**Hand-over after the visit to the disc plant**

They mould CDs and DVDs and want a sprue picker: a swing-arm robot that reaches into the open mould, takes the fresh disc with its sprue, lays the disc on a cooling station and drops the sprue into a chute on the way back. We would build 150 a year. It is a middle-priced product: a stopped press hurts them more than the purchase does.

- **Load:** a 120 mm disc of 16 g and a 2 g sprue, 4.5 to 5.5 mm thick, standing in its middle on the robot's side. Rated payload 0.05 kg. The disc may be touched only inside a diameter of 40 mm.
- **Mounting:** a level bracket with four M10 bolts from below, 140 x 44 mm apart, and two 8 mm dowels on the centre line, 160 mm apart. The front dowel stands 40 mm ahead of the front bolts.
- **Mould:** seen from behind the robot, the disc's centre lies 300 mm right of the centre line and 272 mm above the bracket. Its face is 245 mm ahead of the front dowel. The arm must pass in and out at least 80 mm short of the disc. Whatever enters may be 40 mm thick.
- **Time:** one disc every 3 s. The empty arm waits 80 degrees outside and has 0.08 s to get in. From mould open to arm clear: 0.6 s.
- **Cooling station:** up to 90 degrees back from the mould, at a depth that changes with the job. Discs must land within 0.2 mm of each other.
- **Room:** the box behind the arm, with its connectors, 600 x 240 x 230 mm above the bracket. 25 kg, so that one fitter can lift it.
- **Supply:** 200 V single phase, 750 VA on average, with a separate control cabinet. Air at 0.5 MPa, at most 100 normal litres a minute.
- **Surroundings:** clean room. Exhaust air is piped away and no grease may reach the discs.
- **Safety:** the press must not close on the arm, even if a signal lead breaks.

---

## What 0.6 s in the mould asks for

The arm makes two motions: a swing across the mould and a straight kick toward the disc. I put both on one line, 45 mm left of the centre line and 106 mm above the bracket. The disc is then √(345² + 166²) = 383 mm away, which sets the reach.

I choose 2,000 degrees/s (34.9 rad/s) for the swing and 800 mm/s over 100 mm for the kick. The kick should reach speed within 6 mm, so it accelerates at 0.8² / (2 × 0.006) = 53 m/s².

## Keeping the motors off the moving mass

| Choice | Taken | Rejected, and why |
|---|---|---|
| Swing motor | Stands on the base and turns a ball spline shaft, which slides through its nut | Riding on the slide: motor and reducer add 5.4 kg to 3.7 kg, and 9.1 × 53 = 482 N leaves too little of the kick's 600 N for rotor and screw, which take about 345 N more |
| Its place | Beside the shaft, with a toothed belt | In line: the shaft's tail lies 329 mm back, and reducer and motor add 265. That makes 594 mm before coupling and sockets, against 600 |
| Kick | Servo motor and ball screw | Air cylinder: it stops at its ends, but the station's depth changes |
| Arm | Hollow, 1.3 mm wall | Solid: about 4.1 kg per metre in the long leg, against about 0.6 |

## Turning the shaft

I estimate the swing's inertia at 0.065 kg m², motor included. It has to be measured.

- **Torque:** a 750 W motor peaks at 8.5 N m. A 7:1 planetary reducer and a 24 to 36 tooth belt make 10.5:1, so 89 N m, or 80 after losses.
- **Time for 80 degrees:** 1.396 / 34.9 + 34.9 × 0.065 / 80 = 0.068 s.
- **Heating:** the fast swing in and the loaded swing out average about 12 N m (rms) over 3 s, against 23 rated. The other moves can be slower.
- **Belt:** 80 N m / 45.8 mm = 1.75 kN, against a working pull of 2.3 kN.
- **Bearings:** two 7010 back to back, load centres 53 mm apart. The belt's 2.4 kN acts 39.5 mm behind the rear one and loads it with 2.4 × 92.5 / 53 = 4.2 kN, against 19 kN static.
- **Hub:** two M6 screws at about 13 kN each clamp the 22 mm nose: 26 kN × 0.15 × 22 mm = 86 N m, against an estimated 48 from the arm. The key sets the angle and takes a crash.
- **End stops:** at full speed the swing holds ½ × 0.065 × 34.9² = 40 J. A steel dog meets one of two hydraulic absorbers, 58 J each, 2.5 degrees beyond the travel. A motor that still drives adds 80 N m × 15 / 42 = 29 J, and 69 J is too much: either the drive must be sure to cut its torque before the dog meets, or the absorbers must be larger.

## Pushing it

A 200 W motor on a 16 mm lead runs at 3,000 rev/min and gives 225 N rated; I limit its peak to 600 N. Rotor, coupling and screw act like another 6.5 kg (about 4.2 × 10⁻⁵ kg m² × (2π / 0.016 m)²), so with the moving 3.7 kg the kick needs 10.2 × 53 = 541 N. The slider runs on a size 15 rail and holds the shaft's tail in two 7004 bearings, so it passes thrust while the shaft turns. Two 7001 bearings take the screw's thrust; a 6000 floats at its far end. Urethane buffers stand 3 mm beyond each end.

## Holding disc and sprue at speed

Three oval cups stay within a diameter of 36 mm. At -60 kPa they press with 3 × 70 mm² × 0.06 = 12.6 N, and hold about 7 N sideways at a friction of 0.55. The controller therefore keeps load times acceleration under 4.7 N, which is 260 m/s² for disc and sprue. Half of that budget's square goes to turning and half to speeding up: 21.9 rad/s and 480 rad/s². In 0.053 s the loaded arm is 38 degrees on, with the disc's edge 189 mm from the mould's middle, which I count as clear.

A 7 mm piston with a cone nose spreads the tails of two jaws, whose fingers close from 6.5 to 4 mm. The fork opens along the swing. On the way back from the station, 45 degrees short of the mould, its open side slopes 21 degrees down and the sprue can slide out.

## Pieces for 150 a year

This volume does not pay for moulds or dies.

| Pieces | Material | Process, and what it asks |
|---|---|---|
| Base, mount block, bearing housing, brackets, slider, manifold | 6061-T6 | Milled; bearing seats bored; the base pocketed from below, three windows in the mount block |
| Sleeve, hub, dog, retainers | C45 | Turned or milled; keyways milled or broached; sleeve journal ground |
| Arm and lid | 6061-T6 | Milled hollow as two shells, bonded on a lap and a scarf |
| Root insert | 7075-T6 | Turned, bonded into the arm |
| Head, chuck cylinder, tube clamp | 6061-T6 | Milled, anodised |
| Jaws, piston | Stainless 420 | Milled or turned, hardened, ground |
| Cover, rear plate | Sheet aluminium 5754 | Laser-cut and bent |
| Front plate, flag, tube carrier | Sheet steel | Laser-cut and bent |
| Cap | PA12 | Printed and painted |

Motors, reducer, belt, pulleys, spline, screw, rail, bearings, absorbers, valves, ejector, sensors and cups are bought.

With a steel cover, rear plate and large pulley and a solid mount block, the robot would weigh 27.3 kg. Aluminium saves 1.65, 0.22 and 0.68 kg on the first three, and the windows save 0.25 kg: 2.8 kg in all. The base keeps its full stiffness.

- **Mount block:** the windows stay 8 mm from every hole, and none lies between an M8 screw and its nearest M10 bolt.
- **Cover:** it carries only itself. A hand's push of 50 N bends its top by about 3 mm, and only 3.3 mm are free above the swing motor's plugs. That is too close for an estimate: the first cover is to be pushed, and gets a stiffener if it touches.
- **Large pulley:** hard-anodised. At 80 N m the key presses on 22 × 3.5 mm of it with 3.3 kN, or 43 N/mm², where 6061-T6 yields at about 240. The load reverses in every cycle, so the keyway's wear belongs in the life test.

## Tubes, leads and the press's signal

Three 6 mm tubes hang in an arch down to the slider and lie still in a channel that rides with it. Outside they form a loop, enter the cap on the axis and run inside the arm. The arch takes the kick, the loop takes the swing.

Five sockets have different inserts and key angles, so no lead fits another's. A proximity sensor is on while the arm is outside: the dog covers it up to 42 degrees, and it may stay on to 45, with the mould at 80. The press may close only while it is on, so a broken lead stops the press. A sensor that sticks on would still let it close on the arm, so the controller also reads the swing encoder: the press may close only while both show the arm outside, the encoder at 42 degrees or less. Until the arm has found its home, the encoder counts as inside.

## Building and servicing it

1. Rail and bearing housing go on the base first, the housing with sleeve, dog, pulley and belt already fitted.
2. Reducer bracket, slider, ball screw, its support and the motor plate follow.
3. The small pulley has one flange only and slides into the belt's loop. A jack screw tightens the belt.
4. Motors go on, then the shaft enters from the front.
5. Air parts, board, end plates, hub, arm and cover close the job. The mount block comes last.

The cover lifts off after eight screws. The arm comes off with six M5 bolts under its cap, once its tubes are freed.

## Check against the brief

| Target | Verdict |
|---|---|
| Bracket's bolts and dowels | Met: M10 threads and reamed 8 mm holes in the mount block |
| Reach, 80 mm stand-off | Met: 383 mm; cups pass 92 mm short of the disc. Cap and tube loop stand further forward, so 130 mm round the axis must stay free of the mould, which the plant has yet to confirm |
| 40 mm thickness in the mould | Met: about 30 mm |
| Contact inside 40 mm | Met: 36 mm |
| Sprue of 4.5 to 5.5 mm, into the chute | Jaws close from 6.5 to 4 mm; grip and drop are to be tested |
| 0.05 kg payload | Met by calculation, but only at 94 m/s² |
| In within 0.08 s | 0.068 s calculated; to be tested |
| 0.6 s in the mould | 0.068 + 0.140 + 0.05 (vacuum) + 0.140 + 0.053 = 0.45 s, without valve delays; to be tested |
| Disc every 3 s | Torque allows it; to be tested |
| Station 90 degrees back, changing depth | Met: 100 degrees from the mould to the end of travel, for depths within the 100 mm kick |
| 0.2 mm repeatability | Reducer play of 1 arcmin × 24/36 gives 0.07 mm at the disc; belt and arm come on top; to be tested |
| 600 x 240 x 230 mm | Met: 520 x 214 x 206 with seal cap, sockets, fittings and screw heads; 80 mm are left behind them for plugs and bends |
| 25 kg | Not shown yet: 17.5 fixed + 7.0 moving + 0.2 for leads and tubes = 24.7 kg, by estimate; the robot is to be weighed before release, and if it is too heavy, the bearing housing must be pocketed |
| 750 VA average | About 200 W estimated; to be tested. The motors are for 200 V, with their drives in the separate cabinet on single phase |
| 100 l/min of air | Ejector uses 58; the release blow is to be tested |
| Clean room | Exhaust piped away, lip seals at both ends of the sleeve; to be tested |
| Press waits if a lead breaks | Met for the broken lead; the encoder covers a sensor that sticks on. By the sensor alone, the arm is clear only of a mould that reaches less than 165 mm from its middle, as the sensor may stay on to 45 degrees (2 × 383 × sin 17.5° - 60 = 170 mm). The mould's size is to be asked of the plant; a larger one needs the sensor and the encoder's limit set further out |
| Middle price | Not costed; parts and machining must be priced before release |

Weak spots: the weight is only 0.3 kg under its limit, and an estimate until the robot is weighed. The cups, not the motor, limit the loaded arm. The absorbers are too small for a swing motor that still drives. The tube loop's life, the wear of the large pulley's aluminium teeth and keyway, and the arm's ringing after a fast stop are open until tested.

design.py (build123d, millimetres) builds the pieces and their assembly, and ends with product, the parts list, where each made piece names the folder of its shop programs. Its other words: bodies: what moves as one, the first standing still; joins: how the copies of a body hold; joints: a tree, each at 0 in the pose drawn; flexible: thin and springy; stops: copies that meet at the end of a range; couples: gears, screws, belts and cables; followers: pushed along until they touch; springs: their two ends; cables: drawn only; order: each copy with the way it comes from, and how far; show: about six seconds of the product at work; stands: false if it is held, hung or bolted down; mounted: what a wall, door or bench holds; in_place: wound, tied or threaded where it sits; yearly: how many are made in a year; spec: the ratings, loads, sizes and flows of such a product; drives: what moves each axis; tools: tool points with their payload; unit: two parts of one bought reducer or screw. Part 1 of 4:

FILE: design.py
"""Two-axis swing take-out robot for optical discs.

One ball spline shaft carries the arm. A belt turns it through its spline nut (swing), and a ball screw pushes its tail (kick).
x runs along the box toward the arm, from the cover's front edge. Pieces on a shaft or across the box have their own Z along x.
"""
import functools
import math
from collections import namedtuple

from build123d import *


# ---------------------------------------------------------------- axes
AXIS_Y, AXIS_Z = 45, 106  # swing and kick share this line
KICK_STROKE = 100
SWING_RANGE, SPRUE_DROP = (-20, 100), 35  # from 30 degrees on the fork opens downward, and lets the sprue fall
OVERRUN, OVERSWING = 3, 2.5  # from the end of travel to the buffers

# ---------------------------------------------------------------- cover and end plates
SHEET, SHEET_BEND = 1.21, 0.8
FRONT_T, FRONT_BEND, FRONT_GAP = 1.9, 1.6, 1  # its lip over the hub stands free, so the front plate is thicker
COVER_L, COVER_W, COVER_R = 500, 208, 32
COVER_BOTTOM, COVER_TOP = 23, 203
INSIDE_Y, INSIDE_Z = COVER_W / 2 - SHEET - 0.04, COVER_TOP - SHEET - 0.04  # what the cover is screwed to
REAR_GAP = SHEET + SHEET_BEND  # round the rear plate
SKIRT_SCREW_XS, SKIRT_SCREW_Z = (-19, -172), 29
TAB_SCREW_X, TAB_W, TAB_L = -10, 20, 15
FRONT_TAB_Z, TOP_TAB_WS = 111, (52, 120)  # front and rear
REAR_SCREW_X, REAR_TAB_Z, REAR_TAB_L = -482, 46, 22
WINDOW, WINDOW_XS, WINDOW_Z = 32, (-423, -471.5), 88.5
SPACER_SCREW = (-452.5, 65)
SLOT_CENTRE, SLOT_SIZE = (-437, 40), (100, 16)
NOTCH_L, NOTCH_Z = 19, (120, 169)
CUTOUT_R, CUTOUT_LIP_Z = 56, 128
FRONT_SCREWS = [(-73, 30), (-82, 169)]  # into the base, into the post
REAR_SCREWS = [(-60, 32), (60, 32)]  # into the base
# Each socket has its own insert and its own place for the key, so no lead fits another's: place, key's angle, insert
SOCKETS = {"Power socket": ((-62, 170), 0, "6 pins, 500 V 20 A"), "Kick power socket": ((-62, 138), 72, "4 pins, 500 V 20 A"),
           "Swing encoder socket": ((-30, 170), 144, "7 pins, 60 V 3 A"), "Kick encoder socket": ((-30, 138), 216, "8 pins, 60 V 3 A"),
           "Signal socket": ((14, 160), 288, "12 pins, 60 V 3 A")}
SOCKET_SPOTS = [at for at, _, _ in SOCKETS.values()]
POWER_SOCKETS, SIGNAL_SOCKETS = SOCKET_SPOTS[:2], SOCKET_SPOTS[2:]
SOCKET_D, SOCKET_FLAT, SOCKET_REAR = 20, 9, 13  # a flat on the thread keeps it from turning in its hole
EARTH_AT = (-46, 189)
CLINCH_D = 5.4

# ---------------------------------------------------------------- base
MOUNT_T, MOUNT_X, MOUNT_W = 18, (-290, -70), 110  # the block that is bolted to the press
MOUNT_WINDOWS = [((-194, -143), (-16, 47)), ((-220, -161), (-47, -24)), ((-238, -202), (-16, 8))]  # they save weight, 8 from every hole
BASE_T, BASE_FRONT, BASE_STEP, BASE_REAR = 20, -3, -324, -496
TONGUE_W, RELIEF_X, RELIEF = 184, -358, 8  # the base's narrow rear part
DECK = MOUNT_T + BASE_T
BASE_POCKETS, BASE_POCKET_DEPTH = [((-320, -248), (-88, -20)), ((-222, -160), (-88, -20)), ((-92, -22), (-88, -14)), ((-312, -76), (65, 88))], 14  # from below
MOUNT_SCREWS = [(x, y) for x in (-235, -105) for y in (-42, 42)]
MOUNT_DOWELS = [(-205, 20), (-150, -30)]
PRESS_BOLTS = [(x, y) for x in (-270, -130) for y in (-22, 22)]
PRESS_DOWELS = [(-250, 0), (-90, 0)]
POST, POST_TOP = 12.7, 177
POST_FOOT = (BASE_FRONT - POST / 2, FRONT_SCREWS[1][0])
REAR_POST_YS, REAR_POST_ZS = (-85, -9), (120, 169)  # these posts take the push and pull on the sockets
REAR_POST_FEET = [(BASE_REAR + POST / 2, y) for y in REAR_POST_YS]
REAR_POST_SCREWS = [(y, z) for y in REAR_POST_YS for z in REAR_POST_ZS]

# ---------------------------------------------------------------- spindle, all behind the seal cap
MAIN_BEARING, THRUST_BEARING, FIXED_BEARING, FLOATING_BEARING = (50, 80, 16), (20, 42, 12), (12, 28, 8), (10, 26, 8)
HOUSING_X, HOUSING_T, HOUSING_R, HOUSING_FOOT, HOUSING_THROAT = -34, 36, 55, 28, 73
HOUSING_REAR = HOUSING_X - HOUSING_T
WALL_T, WALL_TOP, WALL_L = 18, 60, 65  # the housing's near side runs on to the rear, and holds the shock absorbers
HOUSING_SCREWS = [(x, y) for x in (-43, -61) for y in (2, 63)]
HOUSING_DOWELS = [(-52, 18), (-52, 48)]
NIP = 0.3  # a retainer's flange stands off by this, so that its land clamps the outer rings whatever their width
MAIN_RETAINER, MAIN_RETAINER_PCD = (72, 108, 6, MAIN_BEARING[1]), 97  # inside, outside, thickness, bore that it closes
SLEEVE_X, RING_D, SLEEVE_FLANGE, SLEEVE_L = -18, 86, 8, 133
ABUTMENT_D, PULLEY_BORE, SLEEVE_THREAD, SLEEVE_THROAT = 58, 48, (45, 1.5), 28
SLIP_BORE = PULLEY_BORE + 0.2  # of the dog and the belt guide, which the lock nut clamps by their faces
SLEEVE_KEY, SLEEVE_KEY_X, SLEEVE_KEYWAY = (14, 9, 45), -106.5, (5.5, 3.8)  # DIN 6885 for a 48 seat; depth in the sleeve and in the hubs
SPLINE_D, SPLINE_BALL_R, SPLINE_BALL_PCD = 25, 2, 26.6
SPLINE_NUT_D, SPLINE_NUT_L, SPLINE_FLANGE, SPLINE_PCD = 40, 62, (62, 9), 51
FRONT_SEAL, REAR_SEAL = (40, 7), (35, 7)
SEAL_CAP_L, SEAL_CAP_PCD, SEAL_CAP_MOUTH = 21, 75, 28
SPANNER_HOLE, SPANNER_HOLE_X, SPANNER_HOLE_ANGLE = 5, -9, 34

# ---------------------------------------------------------------- swing drive
BELT_PITCH, BELT_TEETH, BELT_W, BELT_BACK, BELT_LAND = 8, 56, 30, 1.55, 0.69
BELT_TOOTH = [(0.9, 3.1), (1.7, 2.55), (2.3, 1.5), (2.8, 0)]  # half a tooth: along the belt, below the land
BIG_TEETH, SMALL_TEETH, REDUCTION = 36, 24, 7
BIG_R, SMALL_R = (teeth * BELT_PITCH / (2 * math.pi) for teeth in (BIG_TEETH, SMALL_TEETH))
PULLEY_X, PULLEY_W, PULLEY_FLANGE = -100, 32, (66, 2)
GUIDE_RING = (98, 3.04)  # the belt runs between this ring behind the large pulley and the small pulley's one flange in front
BUSH_D, BUSH_L, BUSH_SEAT, BUSH_PCD = 38, 21, 24, 29  # the small pulley's keyless locking bush
BELT_FREE = (BELT_TEETH * BELT_PITCH - math.pi * (BIG_R + SMALL_R)) / 4
BELT_SPAN = BELT_FREE + math.sqrt(BELT_FREE**2 - (BIG_R - SMALL_R) ** 2 / 2)
REDUCER_Y = -50
REDUCER_Z = AXIS_Z + math.sqrt(BELT_SPAN**2 - (AXIS_Y - REDUCER_Y) ** 2)
BELT_ANGLE = math.degrees(math.atan2(REDUCER_Z - AXIS_Z, REDUCER_Y - AXIS_Y))
BRACKET_X, BRACKET_T, BRACKET_W, BRACKET_TOP, BELT_TAKE_UP = -148, 14, 88, 187, 5
BRACKET_SCREWS = [(BRACKET_X + BRACKET_T / 2, REDUCER_Y + y) for y in (-36, 0, 36)]
BRACKET_DOWELS = [(BRACKET_X + BRACKET_T / 2, REDUCER_Y + y) for y in (-18, 18)]
JACK_Z, JACK_L, JACK_NUT = 4.5, 25, (5, 8, 4.7)  # this screw pushes the reducer's pilot against the belt's pull
REDUCER_L, REDUCER_PILOT, REDUCER_SHAFT = 96, 60, 20
Motor = namedtuple("Motor", "flange ear length pilot pcd hole shaft shaft_l plugs")
SWING_MOTOR = Motor(80, 8, 169, 70, 90, 6.6, 19, 35, [(-12, -110), (15, -152)])  # 80 mm servo flange
KICK_MOTOR = Motor(60, 6, 77, 50, 70, 5.5, 14, 30, [(-14, -22), (16, -44)])  # 60 mm servo flange
SWING_MOTOR_X = BRACKET_X - REDUCER_L
PLUG_H = 13
# The dog's round noses meet two hydraulic shock absorbers. At 2000 degrees a second the swing holds 40 J; each takes 58 J in its stroke.
DOG_T, DOG_RING, DOG_NOSE, DOG_BLEND, STOP_R, STOP_ANGLE = 22.5, 64, 25.4, 5, 42, 80
DOG_ANGLE, DOG_HALF = -sum(SWING_RANGE) / 2, STOP_ANGLE - OVERSWING - (SWING_RANGE[1] - SWING_RANGE[0]) / 2
ABSORBER_X, ABSORBER_THREAD, ABSORBER_L, ABSORBER_STROKE, ABSORBER_ROD, ABSORBER_BUTTON = -84, (20, 1.5), 73, 15, 6, (15, 8)
ABSORBER_FACE = STOP_R * math.cos(math.radians(STOP_ANGLE)) - DOG_NOSE / 2
SENSOR, SENSOR_NOSE, SENSOR_HOLES = (30, 10, 6), 5, (-9, -19)
# The sensing spot, and the way it points. The dog covers the first while the arm is outside the mould (to 42 degrees), the second at home (to -13).
SWING_SENSORS = [((41, -24), 60), ((4, -47), 0)]

# ---------------------------------------------------------------- kick drive
SCREW_Y, SCREW_Z, SCREW_D, SCREW_LEAD = -48, 72, 16, 16
SCREW_JOURNAL, SCREW_STUB, SCREW_TIP, SCREW_SOCKET = 31, (10, 15), 11, (5, 6)
SCREW_COLLAR, TAIL_COLLAR = (17, 7, 12.05), (26, 9, 20.05)  # outside, length, bore: they bring the lock nuts out past the retainers' screws
BALL_NUT_D, BALL_NUT_L, BALL_NUT_FLANGE, BALL_NUT_PCD = 32, 38, (53, 38, 10), 42
BALL_NUT_FLOAT = 0.2  # the nut finds the screw's line before its flange is tightened
RAIL_Y, RAIL_X, RAIL_W, RAIL_PITCH = -6, (-333, -149), 15, 60
RAIL_GROOVE, RAIL_PLAY, SHOULDER = 2, 0.3, 3  # the rail lies against the far flank of a groove in the base, and the carriage against a shoulder of the slider
RAIL_Z = DECK - RAIL_GROOVE
RAIL_SCREWS = [(sum(RAIL_X) / 2 + k * RAIL_PITCH, RAIL_Y) for k in (-1, 0, 1)]
CARRIAGE, CARRIAGE_BLOCK, CARRIAGE_HOLES = (61.4, 34, 28), 39.4, 26
SLIDER_X, SLIDER_T, SLIDER_R, SADDLE_T, SLIDER_THROAT, NUT_BOSS = -309, 36, 30, 16, 36, (41, 52)
SADDLE_Z = RAIL_Z + CARRIAGE[2]
THRUST_RETAINER, THRUST_RETAINER_PCD = (36, 60, 5, THRUST_BEARING[1]), 51
BUFFER_AT, BUFFER_D, BUFFER_L = (-18, 72), 16, 22  # 3 J at 800 mm/s crush it by 6; metal would meet after 8 behind and 9 in front
SUPPORT_T, SUPPORT_Y, SUPPORT_TOP, SUPPORT_THROAT = 20, (-74, -9), 97, 23
SUPPORT_X = SLIDER_X - OVERRUN - BUFFER_L - SUPPORT_T
SUPPORT_SCREWS = [(SUPPORT_X + SUPPORT_T / 2, y) for y in (-67, -27)]
SUPPORT_DOWELS = [(SUPPORT_X + SUPPORT_T / 2, y) for y in (-55, -39)]
SCREW_RETAINER, SCREW_RETAINER_PCD = (24, 46, 4, FIXED_BEARING[1]), 37
SCREW_X = SUPPORT_X + 2 * FIXED_BEARING[2]
COUPLING_X, COUPLING_D, COUPLING_L = -400, 32, 30
KICK_MOTOR_X, MOTOR_PLATE_T, MOTOR_PLATE_W, MOTOR_PLATE_TOP = -416, 12, 76, 102
MOTOR_PLATE_SCREWS = [(KICK_MOTOR_X + MOTOR_PLATE_T / 2, SCREW_Y + y) for y in (-33, 33)]
MOTOR_PLATE_DOWELS = [(KICK_MOTOR_X + MOTOR_PLATE_T / 2, SCREW_Y + y) for y in (-17, 17)]
FLAG_T, FLAG_Y, FLAG_W, FLAG_FOOT, FLAG_Z = 1.52, 39, 36, 14, (DECK + SENSOR[2] + 1, 79)
FLAG_SCREWS = [(FLAG_Y + y, 73) for y in (-10, 10)]
FLAG_X, SENSOR_PITCH, SENSOR_LEAD = SLIDER_X + SLIDER_T, 13, 4  # a sensor switches 2.5 before the flag's edge is over its spot
KICK_SENSORS = [(FLAG_X - SENSOR_LEAD, FLAG_Y - SENSOR_PITCH), (FLAG_X + FLAG_FOOT / 2, FLAG_Y),  # rear overtravel, home
                (FLAG_X + FLAG_FOOT + KICK_STROKE + SENSOR_LEAD, FLAG_Y + SENSOR_PITCH)]  # front overtravel

# ---------------------------------------------------------------- air and wiring
TUBE_D = 6
MANIFOLD, MANIFOLD_Y, GALLERY_YS, GALLERY_D = (64, 40, 22), 20, (-10, 10), 6  # supply, exhaust
G_1_8 = (9.73, 0.907)
MANIFOLD_SCREWS, GAUGE_PORT = [(21.5, 0), (57, 0)], (56, GALLERY_YS[0])
VALVE_XS, VALVE, VALVE_SCREW_Y, VALVE_COIL = (14, 29, 44), (10, 44, 20), 17, (14, 26)  # chuck, release, vacuum
EJECTOR_AT, EJECTOR, EJECTOR_PORT_Z = (-380, 72), (40, 15, 44), 13  # it draws the 42 ml of tubes and filter down to -60 kPa in 0.05 s
FILTER_AT, FILTER_D, FILTER_H = (-334, EJECTOR_AT[1]), 20, 40
EARS, COLLAR = [(-9, 13.5), (9, 13.5)], 6  # screw ears of ejector and filter; a push-in port's height
SWITCH, SWITCH_DEPTH, SWITCH_SCREW_X = 30, 24, 10.5
SPACER_L = 25
PANEL_T, PANEL_X, PANEL_TOP, PANEL_FOOT, PANEL_SLOT = 1.52, (-490, -407), 113, 22, (12, 34, 90)
PANEL_Y = INSIDE_Y - SPACER_L
PANEL_SCREWS = [(x, PANEL_Y - 14) for x in (-480, -414)]
BOARD, BOARD_AT, BOARD_LIFT = (70, 68, 1.6), (-387, 27), 8
BOARD_HOLES = [(x, y) for x in (-13, 13) for y in (-29, 29)]
SENSOR_PLUG_YS, VALVE_PLUG_YS, SWITCH_PLUG_YS = (-27, -14, -1, 12, 25), (-27, -16, -5), (11, 24)
PLUG_ROW, PLUG_PITCH = 25, 2.5  # JST XH headers
GRIP_D, CLIP_T, CLIP_W, CLIP_REACH = 12.7, 1.5, 10, 14  # the clip grips the three tubes
# The tubes lie still in a channel that rides with the slider
CARRIER_END, CARRIER_W, CARRIER_H, CARRIER_TAB, CARRIER_NOTCH = -8, 24, 14, 52, (5, 1.3)
CARRIER_Y, CARRIER_FLOOR, CARRIER_TIE_X = AXIS_Y + SLIDER_R, DECK + 3, CARRIER_END - 8
CARRIER_SCREWS = [(SLIDER_X + 15, z) for z in (66, 87)]
BUNDLE_Y, BUNDLE_Z = CARRIER_Y + SHEET + GRIP_D / 2 + CLIP_T, CARRIER_FLOOR + SHEET + 4.9
LANE_Y, LEAD_D, SADDLE, SADDLE_FOOT = 17, 3, (9, 5.5, 7), (9, 1.5)  # saddles keep the sensors' leads off the carriage and the flag
SADDLES = [(-150, LANE_Y), (-250, LANE_Y), (-250, KICK_SENSORS[2][1])]
BASE_EARTH_AT = (-450, -9)
SLIDER_CLIP_X, SLIDER_CLIP_Z = SLIDER_X + 26, 76
CLIP_SCREW = (SLIDER_CLIP_X - CLIP_REACH, SLIDER_CLIP_Z)
TIES = [((38, 86, 22), 27, -60), ((71, 88, 9.5), 12, -80), ((81, 88, 8.5), 2, -70)]  # place, how steeply the tubes fall there, where the head lies

# ---------------------------------------------------------------- hub
HUB_X, HUB_BOSS, HUB_BORE, HUB_FLANGE, HUB_PILOT = 14, (50, 19), 22, (72, 7), (40, 3.5)
HUB_KEY, HUB_KEYWAY = (6, 6, 20), (3.5, 2.8)  # DIN 6885; depth in the shaft and in the hub
CLAMP_ANGLE, CLAMP_R, CLAMP_GAP, CLAMP_SCREW_X, CLAMP_SEAT = 60, 45, 1, 17, 13
HUB_TURN = CLAMP_ANGLE - 90
RIM_SCREW_ANGLES, RIM_SCREW_X = (55, 79), 24.5  # two screws stand in the clamp's rim
ARM_PCD, ARM_DOWEL = 60, 4

# ---------------------------------------------------------------- arm and cap
ARM_X, ARM_T, ARM_WALL = HUB_X + HUB_BOSS[1], 29, 1.3
# inner edge, outer edge, rear face, front face, edge radius
ARM_ROWS = [((0, 47), (0, -47), 0, ARM_T, 9), ((18, 47), (21, -47), 0, ARM_T, 9), ((38, 47), (45, -46), 0, ARM_T, 9), ((74, 48), (98, -37), 0, ARM_T, 9),
            ((106, 55), (155, -13), 0, ARM_T, 9), ((134, 72), (202, 35), 0, ARM_T, 9), ((158, 102), (225, 94), 0, 28, 9),
            ((172, 152), (231, 154), 0, 27, 9), ((175, 202), (225, 210), 0, 26, 8), ((169, 252), (210, 261), 1, 24, 7),
            ((158, 294), (193, 303), 2, 21, 5), ((142, 333), (178, 341), 4, 18, 2), ((141, 372), (166, 372), 5, 16, 1)]
# The hollow, with its wall: it sinks under the scoop, and is rounded off at its last row
ROOM_ROWS = [*ARM_ROWS[:8], (*ARM_ROWS[8][:2], 0, 24.5, 8), *[(*row[:2], row[2] + 0.3, row[2] + 17, 7.8) for row in ARM_ROWS[9:]]]
ROOM_END = ROOM_ROWS[9]
# The lid's lip laps the arm's wall inside, and its end runs out in a scarf, so the bond is in shear all along
ARM_SPLIT, LID_DOWEL_AT, LID_DOWEL, BOND = 9.5, (195, 280), (3, 8), 0.15
LIP_T, LIP_H, LIP_FROM_X, LIP_TO_Y = 1.2, 6, 74, 215
SCARF_Y, SCARF_SLOPE, LID_END = 286, 0.15, 322
LID_SCARF_Y = SCARF_Y - BOND / SCARF_SLOPE
# along the arm, inner side of the rim, floor, corner radius
SCOOP_ROWS = [(236, 204, 28, 6), (254, 202, 24, 6), (272, 198, 18, 6), (292, 191, 12, 5), (312, 184, 10, 4), (327, 179, 10, 3), (342, 173, 10, 2.5),
              (359, 167, 10, 2.5), (376, 161, 10, 2.5)]
TUBE_EXIT, TUBE_EXIT_W, TUBE_EXIT_FLOOR = ((188, 259), (183, 290)), 15, 11
ROOT_INSERT, INSERT_RIM = (80, 11), (1.5, 19)  # its face and its web; its rim's wall and height
TUBE_SLOT_X, TUBE_SLOT, EDGING = 82, (64, 24), (1, 1.5)  # under the cap; its rubber edging's thickness and lip
TIP_HOLE, HEAD_SCREW_SEAT, SEAT_PLAY = ((151, 333), 3.5), 5, 0.8
CAP_TURN, CAP_R, CAP_REACH, CAP_RIM, CAP_WALL, CAP_HOLE = 3, (41, 25), 102, (4.5, 4), 2.2, 29
CAP_SCREW_PCD, CAP_RECESS, CAP_SEAT = 67, 10, 3.5

# ---------------------------------------------------------------- head, with u along the fork and v across it
HEAD_AT, HEAD_SEAT, FORK_TURN = (105, 368.3), 9.5, -14
HEAD_FLOOR, HEAD_T, FORK_TIP, FORK_W, JAW_WAY, SPRUE_WAY = 6, 12, -10, 36, 16.4, 9
RIB_SLOPE = (16, 31)  # the ribs run out between these
TANG = [(29, 3), (52.5, 3), (52.5, -29.5), (30, -29.5), (20, -21)]
WAIST_AT, WAIST_R = (25, -28), 10  # the neck between fork and tang is blended on both edges
HEAD_DOWELS, HEAD_DOWEL = [(42, -2), (42, -24)], 3  # they locate the head on the arm
CUPS, CUP, STEM = [(-1.5, 13.4), (-1.5, -13.4), (13.8, 0)], (14, 7, 8), (3, 3, 1.6)
CUP_POST, STEM_NECK = (5, 4.4), (2.6, 1.5)  # each cup's bead snaps into the neck of its stem
STEM_L, CUP_GRIP, CUP_TURNS = 4.4, 0.2, (0, 0, 90)  # an oval stem, larger than the cup's bore, keeps each cup's direction
GALLERY_Z, HEAD_GALLERY, CROSS_GALLERY, RELEASE_PORT_U = 3.8, 2.5, 2.8, 7
TUBE_CLAMP_AT, TUBE_CLAMP, TUBE_GROOVE, HEAD_SCREW_PITCH = (48, -13.3), (10, 30, 9), (11, 7.4), 19
CYLINDER_U, CYLINDER, CYLINDER_EARS, CYLINDER_SCREW = 23.5, (13, 8.4), (14.8, 4), (4.5, 5.4)
PISTON_D, PISTON_L, PISTON_NOSE, PISTON_CONE, CHUCK_STROKE = 7, 12.2, (3.6, 1.1), 25, 3
PISTON_GROOVE, PISTON_POCKET = (9.1, 1.3, 5.3), (2.7, 11)
POST_U = CUPS[2][0] + CUP_POST[0] / 2  # the middle cup's post seats the piston's spring, and stops its nose
PISTON_U = POST_U + CHUCK_STROKE
PISTON_Z = HEAD_FLOOR + CYLINDER[1] / 2
JAW_PIVOT, JAW_EYE, JAW_T, JAW_TAIL_U, JAW_TAIL_R, JAW_PLAY = (9.3, 5.45), 2.2, 4.8, 20.2, 1.2, 0.1  # the fingers open to 6.5 and close to 4
FINGER_U, FINGER_W, FINGER_H, FINGER_FILLET, FINGER_LEAD = (-3.5, 2.5), 3.4, 10, 0.76, (1.7, 1)
JAW_BORE, JAW_SCREW, JAW_SCREW_HEAD, JAW_SWING = 3, (2, 3.8), (5, 2), 9  # a shoulder screw is each jaw's pivot
JAW_COIL, PISTON_COIL = (2, 0.3), (2.5, 0.4)  # outside, wire; the first keeps the jaws open at the swing's full speed
JAW_SPRING_U, JAW_SPRING_SEAT = 5.3, 1.2
JAW_SPRING_L = 2 * (JAW_PIVOT[1] - JAW_EYE + JAW_SPRING_SEAT)
PISTON_SPRING_L = CHUCK_STROKE + PISTON_POCKET[1]

# ---------------------------------------------------------------- threads and holes
LEAD_IN = 0.5
PITCH = {2: 0.4, 2.5: 0.45, 3: 0.5, 4: 0.7, 5: 0.8, 6: 1, 8: 1.25, 10: 1.5, G_1_8[0]: G_1_8[1], ABSORBER_THREAD[0]: ABSORBER_THREAD[1]}
CLEARANCE = {2: 2.4, 2.5: 2.9, 3: 3.4, 4: 4.5, 5: 5.5, 6: 6.6, 8: 9}
CAP_HEAD = {2: (3.8, 1.5), 2.5: (4.5, 2), 3: (5.5, 2.5), 4: (7, 3), 5: (8.5, 4), 6: (10, 5), 8: (13, 6)}  # ISO 4762: head, key
COUNTERBORE = {4: 8, 5: 10, 6: 11, 8: 15}
DOWEL_FIT = 0.02  # under size where a dowel is pressed, over size where it slips
DOWEL_OUT = 7
UP, DOWN, FORE, AFT, FAR, NEAR = (0, 0, 1), (0, 0, -1), (1, 0, 0), (-1, 0, 0), (0, 1, 0), (0, -1, 0)
LOW, HIGH = (Align.CENTER, Align.CENTER, Align.MIN), (Align.CENTER, Align.CENTER, Align.MAX)
Holes = namedtuple("Holes", "kind d depth out points through head")


def tapped(size, depth, out, points, through=False):
    return Holes("tap", size, depth, out, points, through, None)


def drilled(d, depth, out, points, through=True):
    return Holes("drill", d, depth, out, points, through, None)


def reamed(d, depth, out, points, through=False):
    return Holes("ream", d, depth, out, points, through, None)


def counterbored(size, depth, sunk, out, points):
    return Holes("drill", CLEARANCE[size], depth, out, points, True, (COUNTERBORE[size], sunk))


def pilot(holes):
    """Diameter and depth of the drill that makes these holes, or opens them for the tap or reamer."""
    if holes.kind == "tap":
        d = holes.d - PITCH[holes.d]
        return round(d, 2 if d < 3 else 1), holes.depth + 2 * PITCH[holes.d]
    if holes.kind == "ream":
        return round(holes.d - 0.2, 1), holes.depth + 1
    return holes.d, holes.depth


def turned(outline):
    """A solid of revolution about Z from (radius, z) corners."""
    with BuildPart() as solid:
        with BuildSketch(Plane.XZ):
            Polygon(*outline, align=None)
        revolve(axis=Axis.Z)
    return solid.part


def cut_holes(table):
    """Cuts a table of holes into the piece that is being built."""
    for holes in table:
        r = holes.d / 2
        wall = [(holes.head[0] / 2, 0), (holes.head[0] / 2, -holes.head[1]), (r, -holes.head[1])] if holes.head else [(r, 0)]
        wall.append((r, -holes.depth))
        d, depth = pilot(holes)
        if holes.through:
            wall.append((0, -holes.depth))
        else:
            wall += [(d / 2, -holes.depth), (d / 2, -depth)] if holes.kind != "drill" else []
            wall.append((0, -depth - d / 2 / math.tan(math.radians(59))))
        tool = turned([(0, 1), (wall[0][0], 1), *wall[1:]])
        with Locations(*[Plane(point, z_dir=holes.out) for point in holes.points]):
            add(tool, mode=Mode.SUBTRACT)


def broken(outline):
    """(radius, z, chamfer) corners with their chamfers drawn out."""
    points = []
    for before, corner, after in zip(outline[-1:] + outline, outline, outline[1:] + outline[:1]):
        here = Vector(corner[:2])
        spots = [here + (Vector(other[:2]) - here).normalized() * corner[2] for other in (before, after)] if len(corner) > 2 else [here]
        points += [(spot.X, spot.Y) for spot in spots]
    return points


def polar(r, angle):
    return r * math.cos(math.radians(angle)), r * math.sin(math.radians(angle))


def ring_of(pcd, count, start=0):
    return [polar(pcd / 2, start + 360 * k / count) for k in range(count)]


def level(points, z):
    return [(x, y, z) for x, y in points]


def shifted(points, by):
    return [(x + by[0], y + by[1]) for x, y in points]


def uv(u, v):
    """A point of the head, from its place along and across the fork."""
    c, s = polar(1, FORK_TURN)
    return u * c - v * s, u * s + v * c


def along_x(x, y=AXIS_Y, z=AXIS_Z, turn=0):
    """The place of a piece whose own Z runs along the robot's x."""
    return Location(Plane((x, y, z), FAR, FORE)) * Rot(0, 0, turn)


def feet(points, x, y, z):
    """Points on the base, as an upright piece placed by along_x(x, y, z) has them."""
    return [(py - y, DECK - z, px - x) for px, py in points]


def bore(d, z, depth, way=-1):
    """Cuts a seat on the Z axis from the face at z, with its lead-in."""
    r = d / 2
    add(turned([(0, z), (r + LEAD_IN, z), (r, z + way * LEAD_IN), (r, z + way * depth), (0, z + way * depth)]), mode=Mode.SUBTRACT)


def pear(big, small, reach):
    """The upper half of the outline round two circles, the second one reach along X."""
    s = (big - small) / reach
    c = math.sqrt(1 - s * s)
    with BuildSketch() as half:
        with BuildLine():
            RadiusArc((-big, 0), (big * s, big * c), big)
            Line((big * s, big * c), (reach + small * s, small * c))
            RadiusArc((reach + small * s, small * c), (reach + small, 0), small)
            Line((reach + small, 0), (-big, 0))
        make_face()
    return half.sketch


# ================================================================ base
def sensor_holes(spot, angle=0):
    return [shifted([polar(x, angle)], spot)[0] for x in SENSOR_HOLES]


KICK_SENSOR_SCREWS = [hole for spot in KICK_SENSORS for hole in sensor_holes(spot)]
MANIFOLD_FEET = shifted(MANIFOLD_SCREWS, (BASE_REAR, MANIFOLD_Y))
EAR_SCREWS = shifted(EARS, EJECTOR_AT) + shifted(EARS, FILTER_AT)
BOARD_SCREWS = shifted(BOARD_HOLES, BOARD_AT)
SADDLE_SCREWS = shifted(SADDLES, (0, SADDLE_FOOT[0]))
FOOT_GRIP = {8: 11, 6: 13, 5: 6}  # base left under the heads of the screws that come from below
BASE_HOLES = [
    counterbored(8, BASE_T, BASE_T - FOOT_GRIP[8], DOWN, level(HOUSING_SCREWS, 0)),
    counterbored(6, BASE_T, BASE_T - FOOT_GRIP[6], DOWN, level([*BRACKET_SCREWS, *SUPPORT_SCREWS, POST_FOOT], 0)),
    counterbored(5, BASE_T - RELIEF, BASE_T - RELIEF - FOOT_GRIP[5], DOWN, level(MOTOR_PLATE_SCREWS, RELIEF)),
    tapped(8, 14, DOWN, level(MOUNT_SCREWS, 0)),
    reamed(6 - DOWEL_FIT, 9, DOWN, level(MOUNT_DOWELS, 0)),
    reamed(6 - DOWEL_FIT, 9, UP, level(HOUSING_DOWELS + BRACKET_DOWELS, BASE_T)),
    reamed(6 - DOWEL_FIT, BASE_T, UP, level(SUPPORT_DOWELS, BASE_T), True),
    reamed(4 - DOWEL_FIT, 5, UP, level(MOTOR_PLATE_DOWELS, BASE_T)),
    tapped(4, 12, UP, level(RAIL_SCREWS, BASE_T - RAIL_GROOVE)),
    tapped(4, BASE_T - RELIEF, UP, level([*MANIFOLD_FEET, *PANEL_SCREWS, BASE_EARTH_AT], BASE_T), True),
    tapped(3, 8, UP, level(KICK_SENSOR_SCREWS + EAR_SCREWS + BOARD_SCREWS + SADDLE_SCREWS, BASE_T)),
    *[tapped(4, 9, (0, side, 0), [(x, side * INSIDE_Y, SKIRT_SCREW_Z - MOUNT_T) for x in SKIRT_SCREW_XS]) for side in (-1, 1)],
    tapped(4, 9, FORE, [(BASE_FRONT, FRONT_SCREWS[0][0], FRONT_SCREWS[0][1] - MOUNT_T)]),
    tapped(4, 9, AFT, [(BASE_REAR, y, z - MOUNT_T) for y, z in REAR_SCREWS]),
    drilled(CLEARANCE[6], BASE_T - RELIEF, DOWN, level(REAR_POST_FEET, RELIEF)),
]


def rail_groove():
    with BuildSketch() as groove:
        with Locations((sum(RAIL_X) / 2, RAIL_Y - RAIL_PLAY / 2)):
            RectangleRounded(RAIL_X[1] - RAIL_X[0] + 10, RAIL_W + RAIL_PLAY, 5)
    return groove.sketch


def pocket_plan(areas):
    with BuildSketch() as pockets:
        for (x0, x1), (y0, y1) in areas:
            with Locations((x0, y0)):
                RectangleRounded(x1 - x0, y1 - y0, 10, align=Align.MIN)
    return pockets.sketch


def make_base_plate():
    with BuildPart() as base:
        with BuildSketch() as plan:
            with Locations((BASE_FRONT, 0)):
                Rectangle(BASE_FRONT - BASE_STEP, 2 * INSIDE_Y, align=(Align.MAX, Align.CENTER))
                Rectangle(BASE_FRONT - BASE_REAR, TONGUE_W, align=(Align.MAX, Align.CENTER))
            fillet([v for v in plan.vertices().group_by(Axis.X)[1] if abs(v.Y) < TONGUE_W / 2 + 1], 10)
        extrude(amount=BASE_T)
        with Locations((RELIEF_X, 0, 0)):
            Box(COVER_L, COVER_W, RELIEF, align=(Align.MAX, Align.CENTER, Align.MIN), mode=Mode.SUBTRACT)
        with BuildSketch(Plane.XY.offset(BASE_T)):
            add(rail_groove())
        extrude(amount=-RAIL_GROOVE, mode=Mode.SUBTRACT)
        with BuildSketch():
            add(pocket_plan(BASE_POCKETS))
        extrude(amount=BASE_POCKET_DEPTH, mode=Mode.SUBTRACT)
        cut_holes(BASE_HOLES)
    return base.part


MOUNT_GRIP = 9
MOUNT_HOLES = [
    counterbored(8, MOUNT_T, MOUNT_T - MOUNT_GRIP, DOWN, level(MOUNT_SCREWS, 0)),
    tapped(10, MOUNT_T, DOWN, level(PRESS_BOLTS, 0), True),  # four M10 and two 8 H7 dowels of the press's bracket
    reamed(8, MOUNT_T, DOWN, level(PRESS_DOWELS, 0), True),
    reamed(6 + DOWEL_FIT, MOUNT_T, DOWN, level(MOUNT_DOWELS, 0), True),
]


def make_mount_block():
    with BuildPart() as block:
        with BuildSketch():
            with Locations((sum(MOUNT_X) / 2, 0)):
                RectangleRounded(MOUNT_X[1] - MOUNT_X[0], MOUNT_W, 5)
            add(pocket_plan(MOUNT_WINDOWS), mode=Mode.SUBTRACT)
        extrude(amount=MOUNT_T)
        cut_holes(MOUNT_HOLES)
    return block.part


def post_holes(heights):
    return [tapped(6, 16, DOWN, [(0, 0, 0)]), tapped(4, POST, FORE, [(POST / 2, 0, z - DECK) for z in heights], True)]


def post(holes):
    with BuildPart() as bar:
        Box(POST, POST, POST_TOP - DECK, align=LOW)
        cut_holes(holes)
    return bar.part


POST_HOLES, REAR_POST_HOLES = post_holes([FRONT_SCREWS[1][1]]), post_holes(REAR_POST_ZS)


def make_front_post():
    return post(POST_HOLES)


def make_rear_post():
    return post(REAR_POST_HOLES)


# ================================================================ spindle
SWING_SENSOR_SCREWS = [hole for spot, angle in SWING_SENSORS for hole in sensor_holes(spot, angle)]
MAIN_RETAINER_SCREWS = ring_of(MAIN_RETAINER_PCD, 6, 30)
HOUSING_HOLES = [
    tapped(4, 10, UP, level(MAIN_RETAINER_SCREWS, 0)),
    tapped(ABSORBER_THREAD[0], WALL_T, AFT, [(-HOUSING_R, side * STOP_R, ABSORBER_X - HOUSING_X) for side in (-1, 1)], True),
    tapped(3, 8, DOWN, level(SWING_SENSOR_SCREWS, -HOUSING_T)),
    tapped(8, 16, NEAR, feet(HOUSING_SCREWS, HOUSING_X, AXIS_Y, AXIS_Z)),
    reamed(6 + DOWEL_FIT, 8, NEAR, feet(HOUSING_DOWELS, HOUSING_X, AXIS_Y, AXIS_Z)),
]


def make_bearing_housing():
    with BuildPart() as housing:
        with BuildSketch() as outline:
            Circle(HOUSING_R)
            with Locations((-HOUSING_R, DECK - AXIS_Z)):
                Rectangle(HOUSING_R + HOUSING_FOOT, AXIS_Z - DECK, align=Align.MIN)
                Rectangle(WALL_T, AXIS_Z - DECK + WALL_TOP, align=Align.MIN)
            inside = [(HOUSING_FOOT, 8 - HOUSING_R, 0), (WALL_T - HOUSING_R, STOP_R, 0)]  # over the tube carrier, and beside the wall
            fillet([outline.vertices().sort_by_distance(corner)[0] for corner in inside], 8)
        extrude(amount=-WALL_L)
        with Locations((WALL_T - HOUSING_R, 0, -HOUSING_T)):
            Box(3 * HOUSING_R, 3 * HOUSING_R, WALL_L, align=(Align.MIN, Align.CENTER, Align.MAX), mode=Mode.SUBTRACT)
        Cylinder(HOUSING_THROAT / 2, HOUSING_T, align=HIGH, mode=Mode.SUBTRACT)
        bore(MAIN_BEARING[1], 0, 2 * MAIN_BEARING[2])  # 80 H7, two 7010
        cut_holes(HOUSING_HOLES)
    return housing.part


def ring_outline(size):
    inner, outer, t, seat = size
    return broken([(outer / 2, t, LEAD_IN), (outer / 2, NIP, LEAD_IN), (seat / 2 + 0.3, NIP), (seat / 2 - 0.7, 0), (inner / 2, 0, LEAD_IN), (inner / 2, t, LEAD_IN)])


def retainer_holes(size, screw, points):
    return [drilled(CLEARANCE[screw], size[2], UP, level(points, size[2]))]


def retainer(size, holes):
    with BuildPart() as ring:
        add(turned(ring_outline(size)))
        cut_holes(holes)
    return ring.part


THRUST_RETAINER_SCREWS, SCREW_RETAINER_SCREWS = ring_of(THRUST_RETAINER_PCD, 4, 45), ring_of(SCREW_RETAINER_PCD, 4, 45)
MAIN_RETAINER_HOLES = retainer_holes(MAIN_RETAINER, 4, MAIN_RETAINER_SCREWS)
THRUST_RETAINER_HOLES = retainer_holes(THRUST_RETAINER, 4, THRUST_RETAINER_SCREWS)
SCREW_RETAINER_HOLES = retainer_holes(SCREW_RETAINER, 3, SCREW_RETAINER_SCREWS)


def make_main_retainer():
    return retainer(MAIN_RETAINER, MAIN_RETAINER_HOLES)


def make_thrust_retainer():
    return retainer(THRUST_RETAINER, THRUST_RETAINER_HOLES)


def make_screw_retainer():
    return retainer(SCREW_RETAINER, SCREW_RETAINER_HOLES)


JOURNAL_Z = HOUSING_X - SLEEVE_X
JOURNAL_END = JOURNAL_Z - 2 * MAIN_BEARING[2] + 1
SLEEVE_NUT_X = PULLEY_X - PULLEY_W - GUIDE_RING[1]
SEAT_END = round(SLEEVE_NUT_X) - SLEEVE_X + 1
SLEEVE_COLLAR = (ABUTMENT_D, HOUSING_X - 2 * MAIN_BEARING[2] - PULLEY_X - DOG_T, PULLEY_BORE + 0.05)
THREAD_RELIEF = (3, 1.1)  # width, depth
SLEEVE_OUTLINE = broken([
    (RING_D / 2, 0, LEAD_IN), (RING_D / 2, -SLEEVE_FLANGE, LEAD_IN), (ABUTMENT_D / 2, -SLEEVE_FLANGE), (ABUTMENT_D / 2, JOURNAL_Z, 0.3),
    (MAIN_BEARING[0] / 2, JOURNAL_Z), (MAIN_BEARING[0] / 2, JOURNAL_END, LEAD_IN), (PULLEY_BORE / 2 - 0.01, JOURNAL_END),
    (PULLEY_BORE / 2 - 0.01, SEAT_END, LEAD_IN), (SLEEVE_THREAD[0] / 2, SEAT_END), (SLEEVE_THREAD[0] / 2, -SLEEVE_L, 1),
    (REAR_SEAL[0] / 2, -SLEEVE_L, LEAD_IN), (REAR_SEAL[0] / 2, REAR_SEAL[1] + 0.5 - SLEEVE_L), (SLEEVE_THROAT / 2, REAR_SEAL[1] + 0.5 - SLEEVE_L),
    (SLEEVE_THROAT / 2, -SPLINE_NUT_L - 1), (SPLINE_NUT_D / 2, -SPLINE_NUT_L - 1), (SPLINE_NUT_D / 2, 0, LEAD_IN)])
SPLINE_SCREWS = ring_of(SPLINE_PCD, 4, 45)
SEAL_CAP_SCREWS = ring_of(SEAL_CAP_PCD, 6, SPANNER_HOLE_ANGLE - 30)
# The sleeve's own X runs through its keyway, which lies under the dog's lobe
SLEEVE_HOLES = [tapped(5, 10, UP, level(ring_of(SPLINE_PCD, 4, 45 - DOG_ANGLE), 0)),
                tapped(4, SLEEVE_FLANGE, UP, level(ring_of(SEAL_CAP_PCD, 6, SPANNER_HOLE_ANGLE - 30 - DOG_ANGLE), 0), True)]


def make_sleeve():
    with BuildPart() as sleeve:
        add(turned(SLEEVE_OUTLINE))
        with BuildSketch(Plane.XY.offset(SEAT_END)):
            Circle(PULLEY_BORE / 2)
            Circle(SLEEVE_THREAD[0] / 2 - THREAD_RELIEF[1], mode=Mode.SUBTRACT)
        extrude(amount=-THREAD_RELIEF[0], mode=Mode.SUBTRACT)
        with BuildSketch(Plane((PULLEY_BORE / 2 - SLEEVE_KEYWAY[0], 0, SLEEVE_KEY_X - SLEEVE_X), UP, FORE)):
            SlotOverall(SLEEVE_KEY[2], SLEEVE_KEY[0])
        extrude(amount=SLEEVE_KEY[1], mode=Mode.SUBTRACT)
        cut_holes(SLEEVE_HOLES)
    return sleeve.part


SEAL_SEAT = SPLINE_FLANGE[1] + 1 + FRONT_SEAL[1] + 0.5
SEAL_CAP_GRIP = 17  # the heads lie flush with its face
SEAL_CAP_OUTLINE = broken([
    (RING_D / 2, SEAL_CAP_L, 1), (RING_D / 2, 0, LEAD_IN), (SPLINE_FLANGE[0] / 2 + 0.03, 0, LEAD_IN), (SPLINE_FLANGE[0] / 2 + 0.03, SPLINE_FLANGE[1] + 1),
    (FRONT_SEAL[0] / 2, SPLINE_FLANGE[1] + 1, LEAD_IN), (FRONT_SEAL[0] / 2, SEAL_SEAT), (SEAL_CAP_MOUTH / 2, SEAL_SEAT), (SEAL_CAP_MOUTH / 2, SEAL_CAP_L)])
SEAL_CAP_HOLES = [
    counterbored(4, SEAL_CAP_L, SEAL_CAP_L - SEAL_CAP_GRIP, UP, level(SEAL_CAP_SCREWS, SEAL_CAP_L)),
    *[drilled(SPANNER_HOLE, 6, (x, y, 0), [(x * RING_D / 2, y * RING_D / 2, SPANNER_HOLE_X - SLEEVE_X)], False) for x, y in ring_of(2, 6, SPANNER_HOLE_ANGLE)],
]


def make_seal_cap():
    with BuildPart() as cap:
        add(turned(SEAL_CAP_OUTLINE))
        cut_holes(SEAL_CAP_HOLES)
    return cap.part


def make_swing_dog():
    with BuildPart() as dog:
        with BuildSketch() as outline:
            Circle(DOG_RING / 2)
            SlotArc(Edge.make_circle(STOP_R, start_angle=-DOG_HALF, end_angle=DOG_HALF), DOG_NOSE)
            fillet([v for v in outline.vertices() if v.X > 0 and abs(math.hypot(v.X, v.Y) - DOG_RING / 2) < 0.01], DOG_BLEND)
        extrude(amount=DOG_T)
        bore(SLIP_BORE, DOG_T, DOG_T)
        Box(PULLEY_BORE / 2 + SLEEVE_KEYWAY[1], SLEEVE_KEY[0], DOG_T, align=(Align.MIN, Align.CENTER, Align.MIN), mode=Mode.SUBTRACT)
    return dog.part


def make_belt_guide():
    with BuildPart() as ring:
        with BuildSketch():
            Circle(GUIDE_RING[0] / 2)
            Circle(SLIP_BORE / 2, mode=Mode.SUBTRACT)
        extrude(amount=GUIDE_RING[1])
    return ring.part


# ================================================================ drive brackets
REDUCER_SCREWS = ring_of(SWING_MOTOR.pcd, 4, 45)
FLOATING_AT = (SCREW_Y - REDUCER_Y, SCREW_Z - REDUCER_Z)
BRACKET_HOLES = [
    tapped(4, BRACKET_T, UP, [(BUFFER_AT[0] - REDUCER_Y, BUFFER_AT[1] - REDUCER_Z, BRACKET_T)], True),
    tapped(6, 14, NEAR, feet(BRACKET_SCREWS, BRACKET_X, REDUCER_Y, REDUCER_Z)),
    reamed(6 + DOWEL_FIT, 8, NEAR, feet(BRACKET_DOWELS, BRACKET_X, REDUCER_Y, REDUCER_Z)),
    tapped(JACK_NUT[0], (BRACKET_W - REDUCER_PILOT) / 2 - 2, FORE, [(BRACKET_W / 2, 0, JACK_Z)], True),
]


def make_reducer_bracket():
    with BuildPart() as bracket:
        with BuildSketch() as outline:
            with Locations((0, DECK - REDUCER_Z)):
                Rectangle(BRACKET_W, BRACKET_TOP - DECK, align=(Align.CENTER, Align.MIN))
            fillet(outline.vertices().group_by(Axis.Y)[-1], 8)
            SlotCenterToCenter(BELT_TAKE_UP, REDUCER_PILOT + 0.1, mode=Mode.SUBTRACT)  # the reducer slides to tighten the belt
            with Locations(*REDUCER_SCREWS):
                SlotCenterToCenter(BELT_TAKE_UP, CLEARANCE[6], mode=Mode.SUBTRACT)
        extrude(amount=BRACKET_T)
        with Locations(FLOATING_AT):
            bore(FLOATING_BEARING[1] + 0.02, BRACKET_T, BRACKET_T)  # the 6000 floats
        cut_holes(BRACKET_HOLES)
    return bracket.part


BALL_NUT_AT = (SCREW_Y - AXIS_Y, SCREW_Z - AXIS_Z)
BALL_NUT_SCREWS = [polar(BALL_NUT_PCD / 2, angle) for angle in (60, 120, 240, 300)]
CARRIAGE_SCREWS = ring_of(CARRIAGE_HOLES * math.sqrt(2), 4, 45)
SLIDER_HOLES = [
    tapped(4, 9, DOWN, level(THRUST_RETAINER_SCREWS + shifted(BALL_NUT_SCREWS, BALL_NUT_AT), 0)),
    tapped(3, 8, UP, level(shifted(FLAG_SCREWS, (-AXIS_Y, -AXIS_Z)), SLIDER_T)),
    drilled(CLEARANCE[4], SADDLE_T, FAR, [(RAIL_Y + y - AXIS_Y, SADDLE_Z + SADDLE_T - AXIS_Z, SLIDER_T / 2 + x) for x, y in CARRIAGE_SCREWS]),
    tapped(4, 9, FORE, [(SLIDER_R, z - AXIS_Z, x - SLIDER_X) for x, z in (*CARRIER_SCREWS, CLIP_SCREW)]),
]


SOLE, SHOULDER_AT = SADDLE_Z - AXIS_Z, RAIL_Y + CARRIAGE[1] / 2 - AXIS_Y

def make_slider():
    with BuildPart() as slider:
        with BuildSketch() as outline:
            with Locations((SLIDER_R, SOLE)):
                Rectangle(2 * SLIDER_R, -SOLE, align=(Align.MAX, Align.MIN))
                Rectangle(SLIDER_R - BALL_NUT_AT[0], SADDLE_T, align=(Align.MAX, Align.MIN))
            with Locations(BALL_NUT_AT):
                RectangleRounded(*NUT_BOSS, 5)
            fillet([v for v in outline.vertices() if BALL_NUT_AT[0] < v.X < 0 and SOLE - 1 < v.Y < SOLE + SADDLE_T + 1], 4.8)
            with Locations((SHOULDER_AT, SOLE)):
                Rectangle(SLIDER_R - SHOULDER_AT, SHOULDER, align=(Align.MIN, Align.MAX))
            Circle(SLIDER_R)
            Circle(SLIDER_THROAT / 2, mode=Mode.SUBTRACT)
        extrude(amount=SLIDER_T)
        bore(THRUST_BEARING[1], 0, 2 * THRUST_BEARING[2], 1)  # 42 H7, two 7004
        with Locations(BALL_NUT_AT):
            bore(BALL_NUT_D + BALL_NUT_FLOAT, 0, SLIDER_T, 1)
        cut_holes(SLIDER_HOLES)
    return slider.part


SUPPORT_HOLES = [
    tapped(3, 8, DOWN, level(SCREW_RETAINER_SCREWS, 0)),
    tapped(4, 10, UP, [(BUFFER_AT[0] - SCREW_Y, BUFFER_AT[1] - SCREW_Z, SUPPORT_T)]),
    tapped(6, 14, NEAR, feet(SUPPORT_SCREWS, SUPPORT_X, SCREW_Y, SCREW_Z)),
    reamed(6 + DOWEL_FIT, DOWEL_OUT, NEAR, feet(SUPPORT_DOWELS, SUPPORT_X, SCREW_Y, SCREW_Z)),
]


def make_screw_support():
    with BuildPart() as support:
        with BuildSketch() as outline:
            with Locations((SUPPORT_Y[0] - SCREW_Y, DECK - SCREW_Z)):
                Rectangle(SUPPORT_Y[1] - SUPPORT_Y[0], SUPPORT_TOP - DECK, align=(Align.MIN, Align.MIN))
            fillet(outline.vertices().group_by(Axis.Y)[-1], 5)
            Circle(SUPPORT_THROAT / 2, mode=Mode.SUBTRACT)
        extrude(amount=SUPPORT_T)
        bore(FIXED_BEARING[1], 0, 2 * FIXED_BEARING[2], 1)  # 28 H7, two 7001
        cut_holes(SUPPORT_HOLES)
    return support.part


KICK_MOTOR_SCREWS = ring_of(KICK_MOTOR.pcd, 4, 45)
MOTOR_PLATE_HOLES = [
    tapped(5, MOTOR_PLATE_T, DOWN, level(KICK_MOTOR_SCREWS, 0), True),
    tapped(5, 12, NEAR, feet(MOTOR_PLATE_SCREWS, KICK_MOTOR_X, SCREW_Y, SCREW_Z)),
    reamed(4 + DOWEL_FIT, 6, NEAR, feet(MOTOR_PLATE_DOWELS, KICK_MOTOR_X, SCREW_Y, SCREW_Z)),
]


def make_motor_plate():
    with BuildPart() as plate:
        with BuildSketch() as outline:
            with Locations((0, DECK - SCREW_Z)):
                Rectangle(MOTOR_PLATE_W, MOTOR_PLATE_TOP - DECK, align=(Align.CENTER, Align.MIN))
            fillet(outline.vertices().group_by(Axis.Y)[-1], 5)
        extrude(amount=MOTOR_PLATE_T)
        bore(KICK_MOTOR.pilot + 0.02, 0, MOTOR_PLATE_T, 1)  # pilot of a 60 mm servo flange
        cut_holes(MOTOR_PLATE_HOLES)
    return plate.part


# ================================================================ sheet metal
def angle_strip(rise, foot, t, radius):
    """The section of a bent strip: its outside corner at the origin, the foot along X and the other leg along Y."""
    with BuildSketch() as strip:
        Polygon((0, 0), (foot, 0), (foot, t), (t, t), (t, rise), (0, rise), align=None)
        fillet(strip.vertices().sort_by_distance((t, t, 0))[0], radius)
        fillet(strip.vertices().sort_by_distance((0, 0, 0))[0], radius + t)
    return strip.sketch


def make_kick_flag():
    with BuildPart() as flag:
        with BuildSketch(Plane.XZ):
            add(angle_strip(FLAG_Z[1] - FLAG_Z[0], FLAG_FOOT, FLAG_T, FLAG_T))
        extrude(amount=FLAG_W / 2, both=True)
        cut_holes([drilled(CLEARANCE[3], FLAG_T, AFT, [(0, y - FLAG_Y, z - FLAG_Z[0]) for y, z in FLAG_SCREWS])])
    return flag.part


CARRIER_L = CARRIER_END - SLIDER_X
CARRIER_HOLES = [(x - SLIDER_X, z - CARRIER_FLOOR) for x, z in (*CARRIER_SCREWS, CLIP_SCREW)]


def make_tube_carrier():
    with BuildPart() as carrier:
        with BuildSketch(Plane.YZ):
            add(angle_strip(CARRIER_H, CARRIER_W / 2, SHEET, SHEET_BEND))
            mirror(about=Plane.YZ.offset(CARRIER_W / 2))
        extrude(amount=CARRIER_L)
        with Locations((0, 0, CARRIER_H)):  # the tab on the slider's side
            Box(SLIDER_T, SHEET, CARRIER_TAB - CARRIER_H, align=Align.MIN)
        with Locations((CARRIER_TIE_X - SLIDER_X, 0, CARRIER_H)):
            Box(CARRIER_NOTCH[0], CARRIER_W, CARRIER_NOTCH[1], align=(Align.CENTER, Align.MIN, Align.MAX), mode=Mode.SUBTRACT)
        cut_holes([drilled(CLEARANCE[4], SHEET, NEAR, [(x, 0, z) for x, z in CARRIER_HOLES])])
    return carrier.part


SWITCH_SCREWS = [(x + side * SWITCH_SCREW_X, WINDOW_Z) for x in WINDOW_XS for side in (-1, 1)]


def make_switch_panel():
    with BuildPart() as panel:
        with BuildSketch(Plane((PANEL_X[1], 0, 0), NEAR, AFT)):
            add(angle_strip(PANEL_TOP - DECK, PANEL_FOOT, PANEL_T, PANEL_T))
        extrude(amount=PANEL_X[1] - PANEL_X[0])
        with BuildSketch(Plane.XZ):
            with Locations(*[(x, PANEL_SLOT[2] - DECK) for x in WINDOW_XS]):
                SlotOverall(PANEL_SLOT[1], PANEL_SLOT[0], rotation=90)
        extrude(amount=PANEL_T, mode=Mode.SUBTRACT)
        cut_holes([drilled(CLEARANCE[3], PANEL_T, FAR, [(x, 0, z - DECK) for x, z in SWITCH_SCREWS]),
                   drilled(CLEARANCE[4], PANEL_T, FAR, [(SPACER_SCREW[0], 0, SPACER_SCREW[1] - DECK)]),
                   drilled(CLEARANCE[4], PANEL_T, DOWN, [(x, y - PANEL_Y, 0) for x, y in PANEL_SCREWS])])
    return panel.part


def arch(width, bottom, top, radius):
    with BuildSketch() as outline:
        with Locations((0, bottom)):
            Rectangle(width, top - bottom, align=(Align.CENTER, Align.MIN))
        fillet(outline.vertices().group_by(Axis.Y)[-1], radius)
    return outline.sketch


COVER_HOLE = 5
NEAR_COVER_SCREWS = [*[(x, SKIRT_SCREW_Z) for x in SKIRT_SCREW_XS], (TAB_SCREW_X, FRONT_TAB_Z), (REAR_SCREW_X, REAR_TAB_Z)]
FAR_COVER_SCREWS = [*[(x, SKIRT_SCREW_Z) for x in SKIRT_SCREW_XS], SPACER_SCREW]


def far_side_openings():
    """The windows, the slot and the notch, by x and z."""
    with BuildSketch() as openings:
        with Locations(*[(x, WINDOW_Z) for x in WINDOW_XS]):
            RectangleRounded(WINDOW, WINDOW, 1)
        with Locations(SLOT_CENTRE):
            RectangleRounded(*SLOT_SIZE, 1)
        with Locations((-COVER_L, sum(NOTCH_Z) / 2)):
            RectangleRounded(2 * NOTCH_L, NOTCH_Z[1] - NOTCH_Z[0], 1)
    return openings.sketch


def make_cover():
    # The belt and its pulleys lie more than a finger's length behind the nearest opening, and the robot works inside the press's guard
    with BuildPart() as cover:
        with BuildSketch(Plane.YZ):
            add(arch(COVER_W, COVER_BOTTOM, COVER_TOP, COVER_R))
            add(arch(COVER_W - 2 * SHEET, COVER_BOTTOM, COVER_TOP - SHEET, COVER_R - SHEET), mode=Mode.SUBTRACT)
        extrude(amount=-COVER_L)
        with BuildSketch(Plane.XZ.offset(-COVER_W / 2)):
            add(far_side_openings())
        extrude(amount=SHEET, mode=Mode.SUBTRACT)
        cut_holes([drilled(COVER_HOLE, SHEET, NEAR, [(x, -COVER_W / 2, z) for x, z in NEAR_COVER_SCREWS]),
                   drilled(COVER_HOLE, SHEET, FAR, [(x, COVER_W / 2, z) for x, z in FAR_COVER_SCREWS]),
                   drilled(COVER_HOLE, SHEET, UP, [(TAB_SCREW_X, AXIS_Y, COVER_TOP)])])
    return cover.part


FRONT_ZONE = FRONT_T + FRONT_BEND
# the tabs of an end plate: middle of the line where its bend begins, the way out of the plate, width, length, clinch nut from the plate's outside
Tab = namedtuple("Tab", "at out width length nut")
FRONT_TABS = [Tab((AXIS_Y, INSIDE_Z - FRONT_ZONE), (0, 1), TOP_TAB_WS[0], TAB_L, BASE_FRONT + FRONT_T - TAB_SCREW_X),
              Tab((FRONT_ZONE - INSIDE_Y, FRONT_TAB_Z), (-1, 0), TAB_W, TAB_L, BASE_FRONT + FRONT_T - TAB_SCREW_X)]
REAR_TABS = [Tab((0, INSIDE_Z - REAR_GAP), (0, 1), TOP_TAB_WS[1], TAB_L, None),
             Tab((REAR_GAP - INSIDE_Y, REAR_TAB_Z), (-1, 0), TAB_W, REAR_TAB_L, REAR_SCREW_X - BASE_REAR + SHEET)]


def end_plate_outline(gap):
    return arch(2 * (INSIDE_Y - gap), COVER_BOTTOM, INSIDE_Z - gap, COVER_R - COVER_W / 2 + INSIDE_Y - gap)
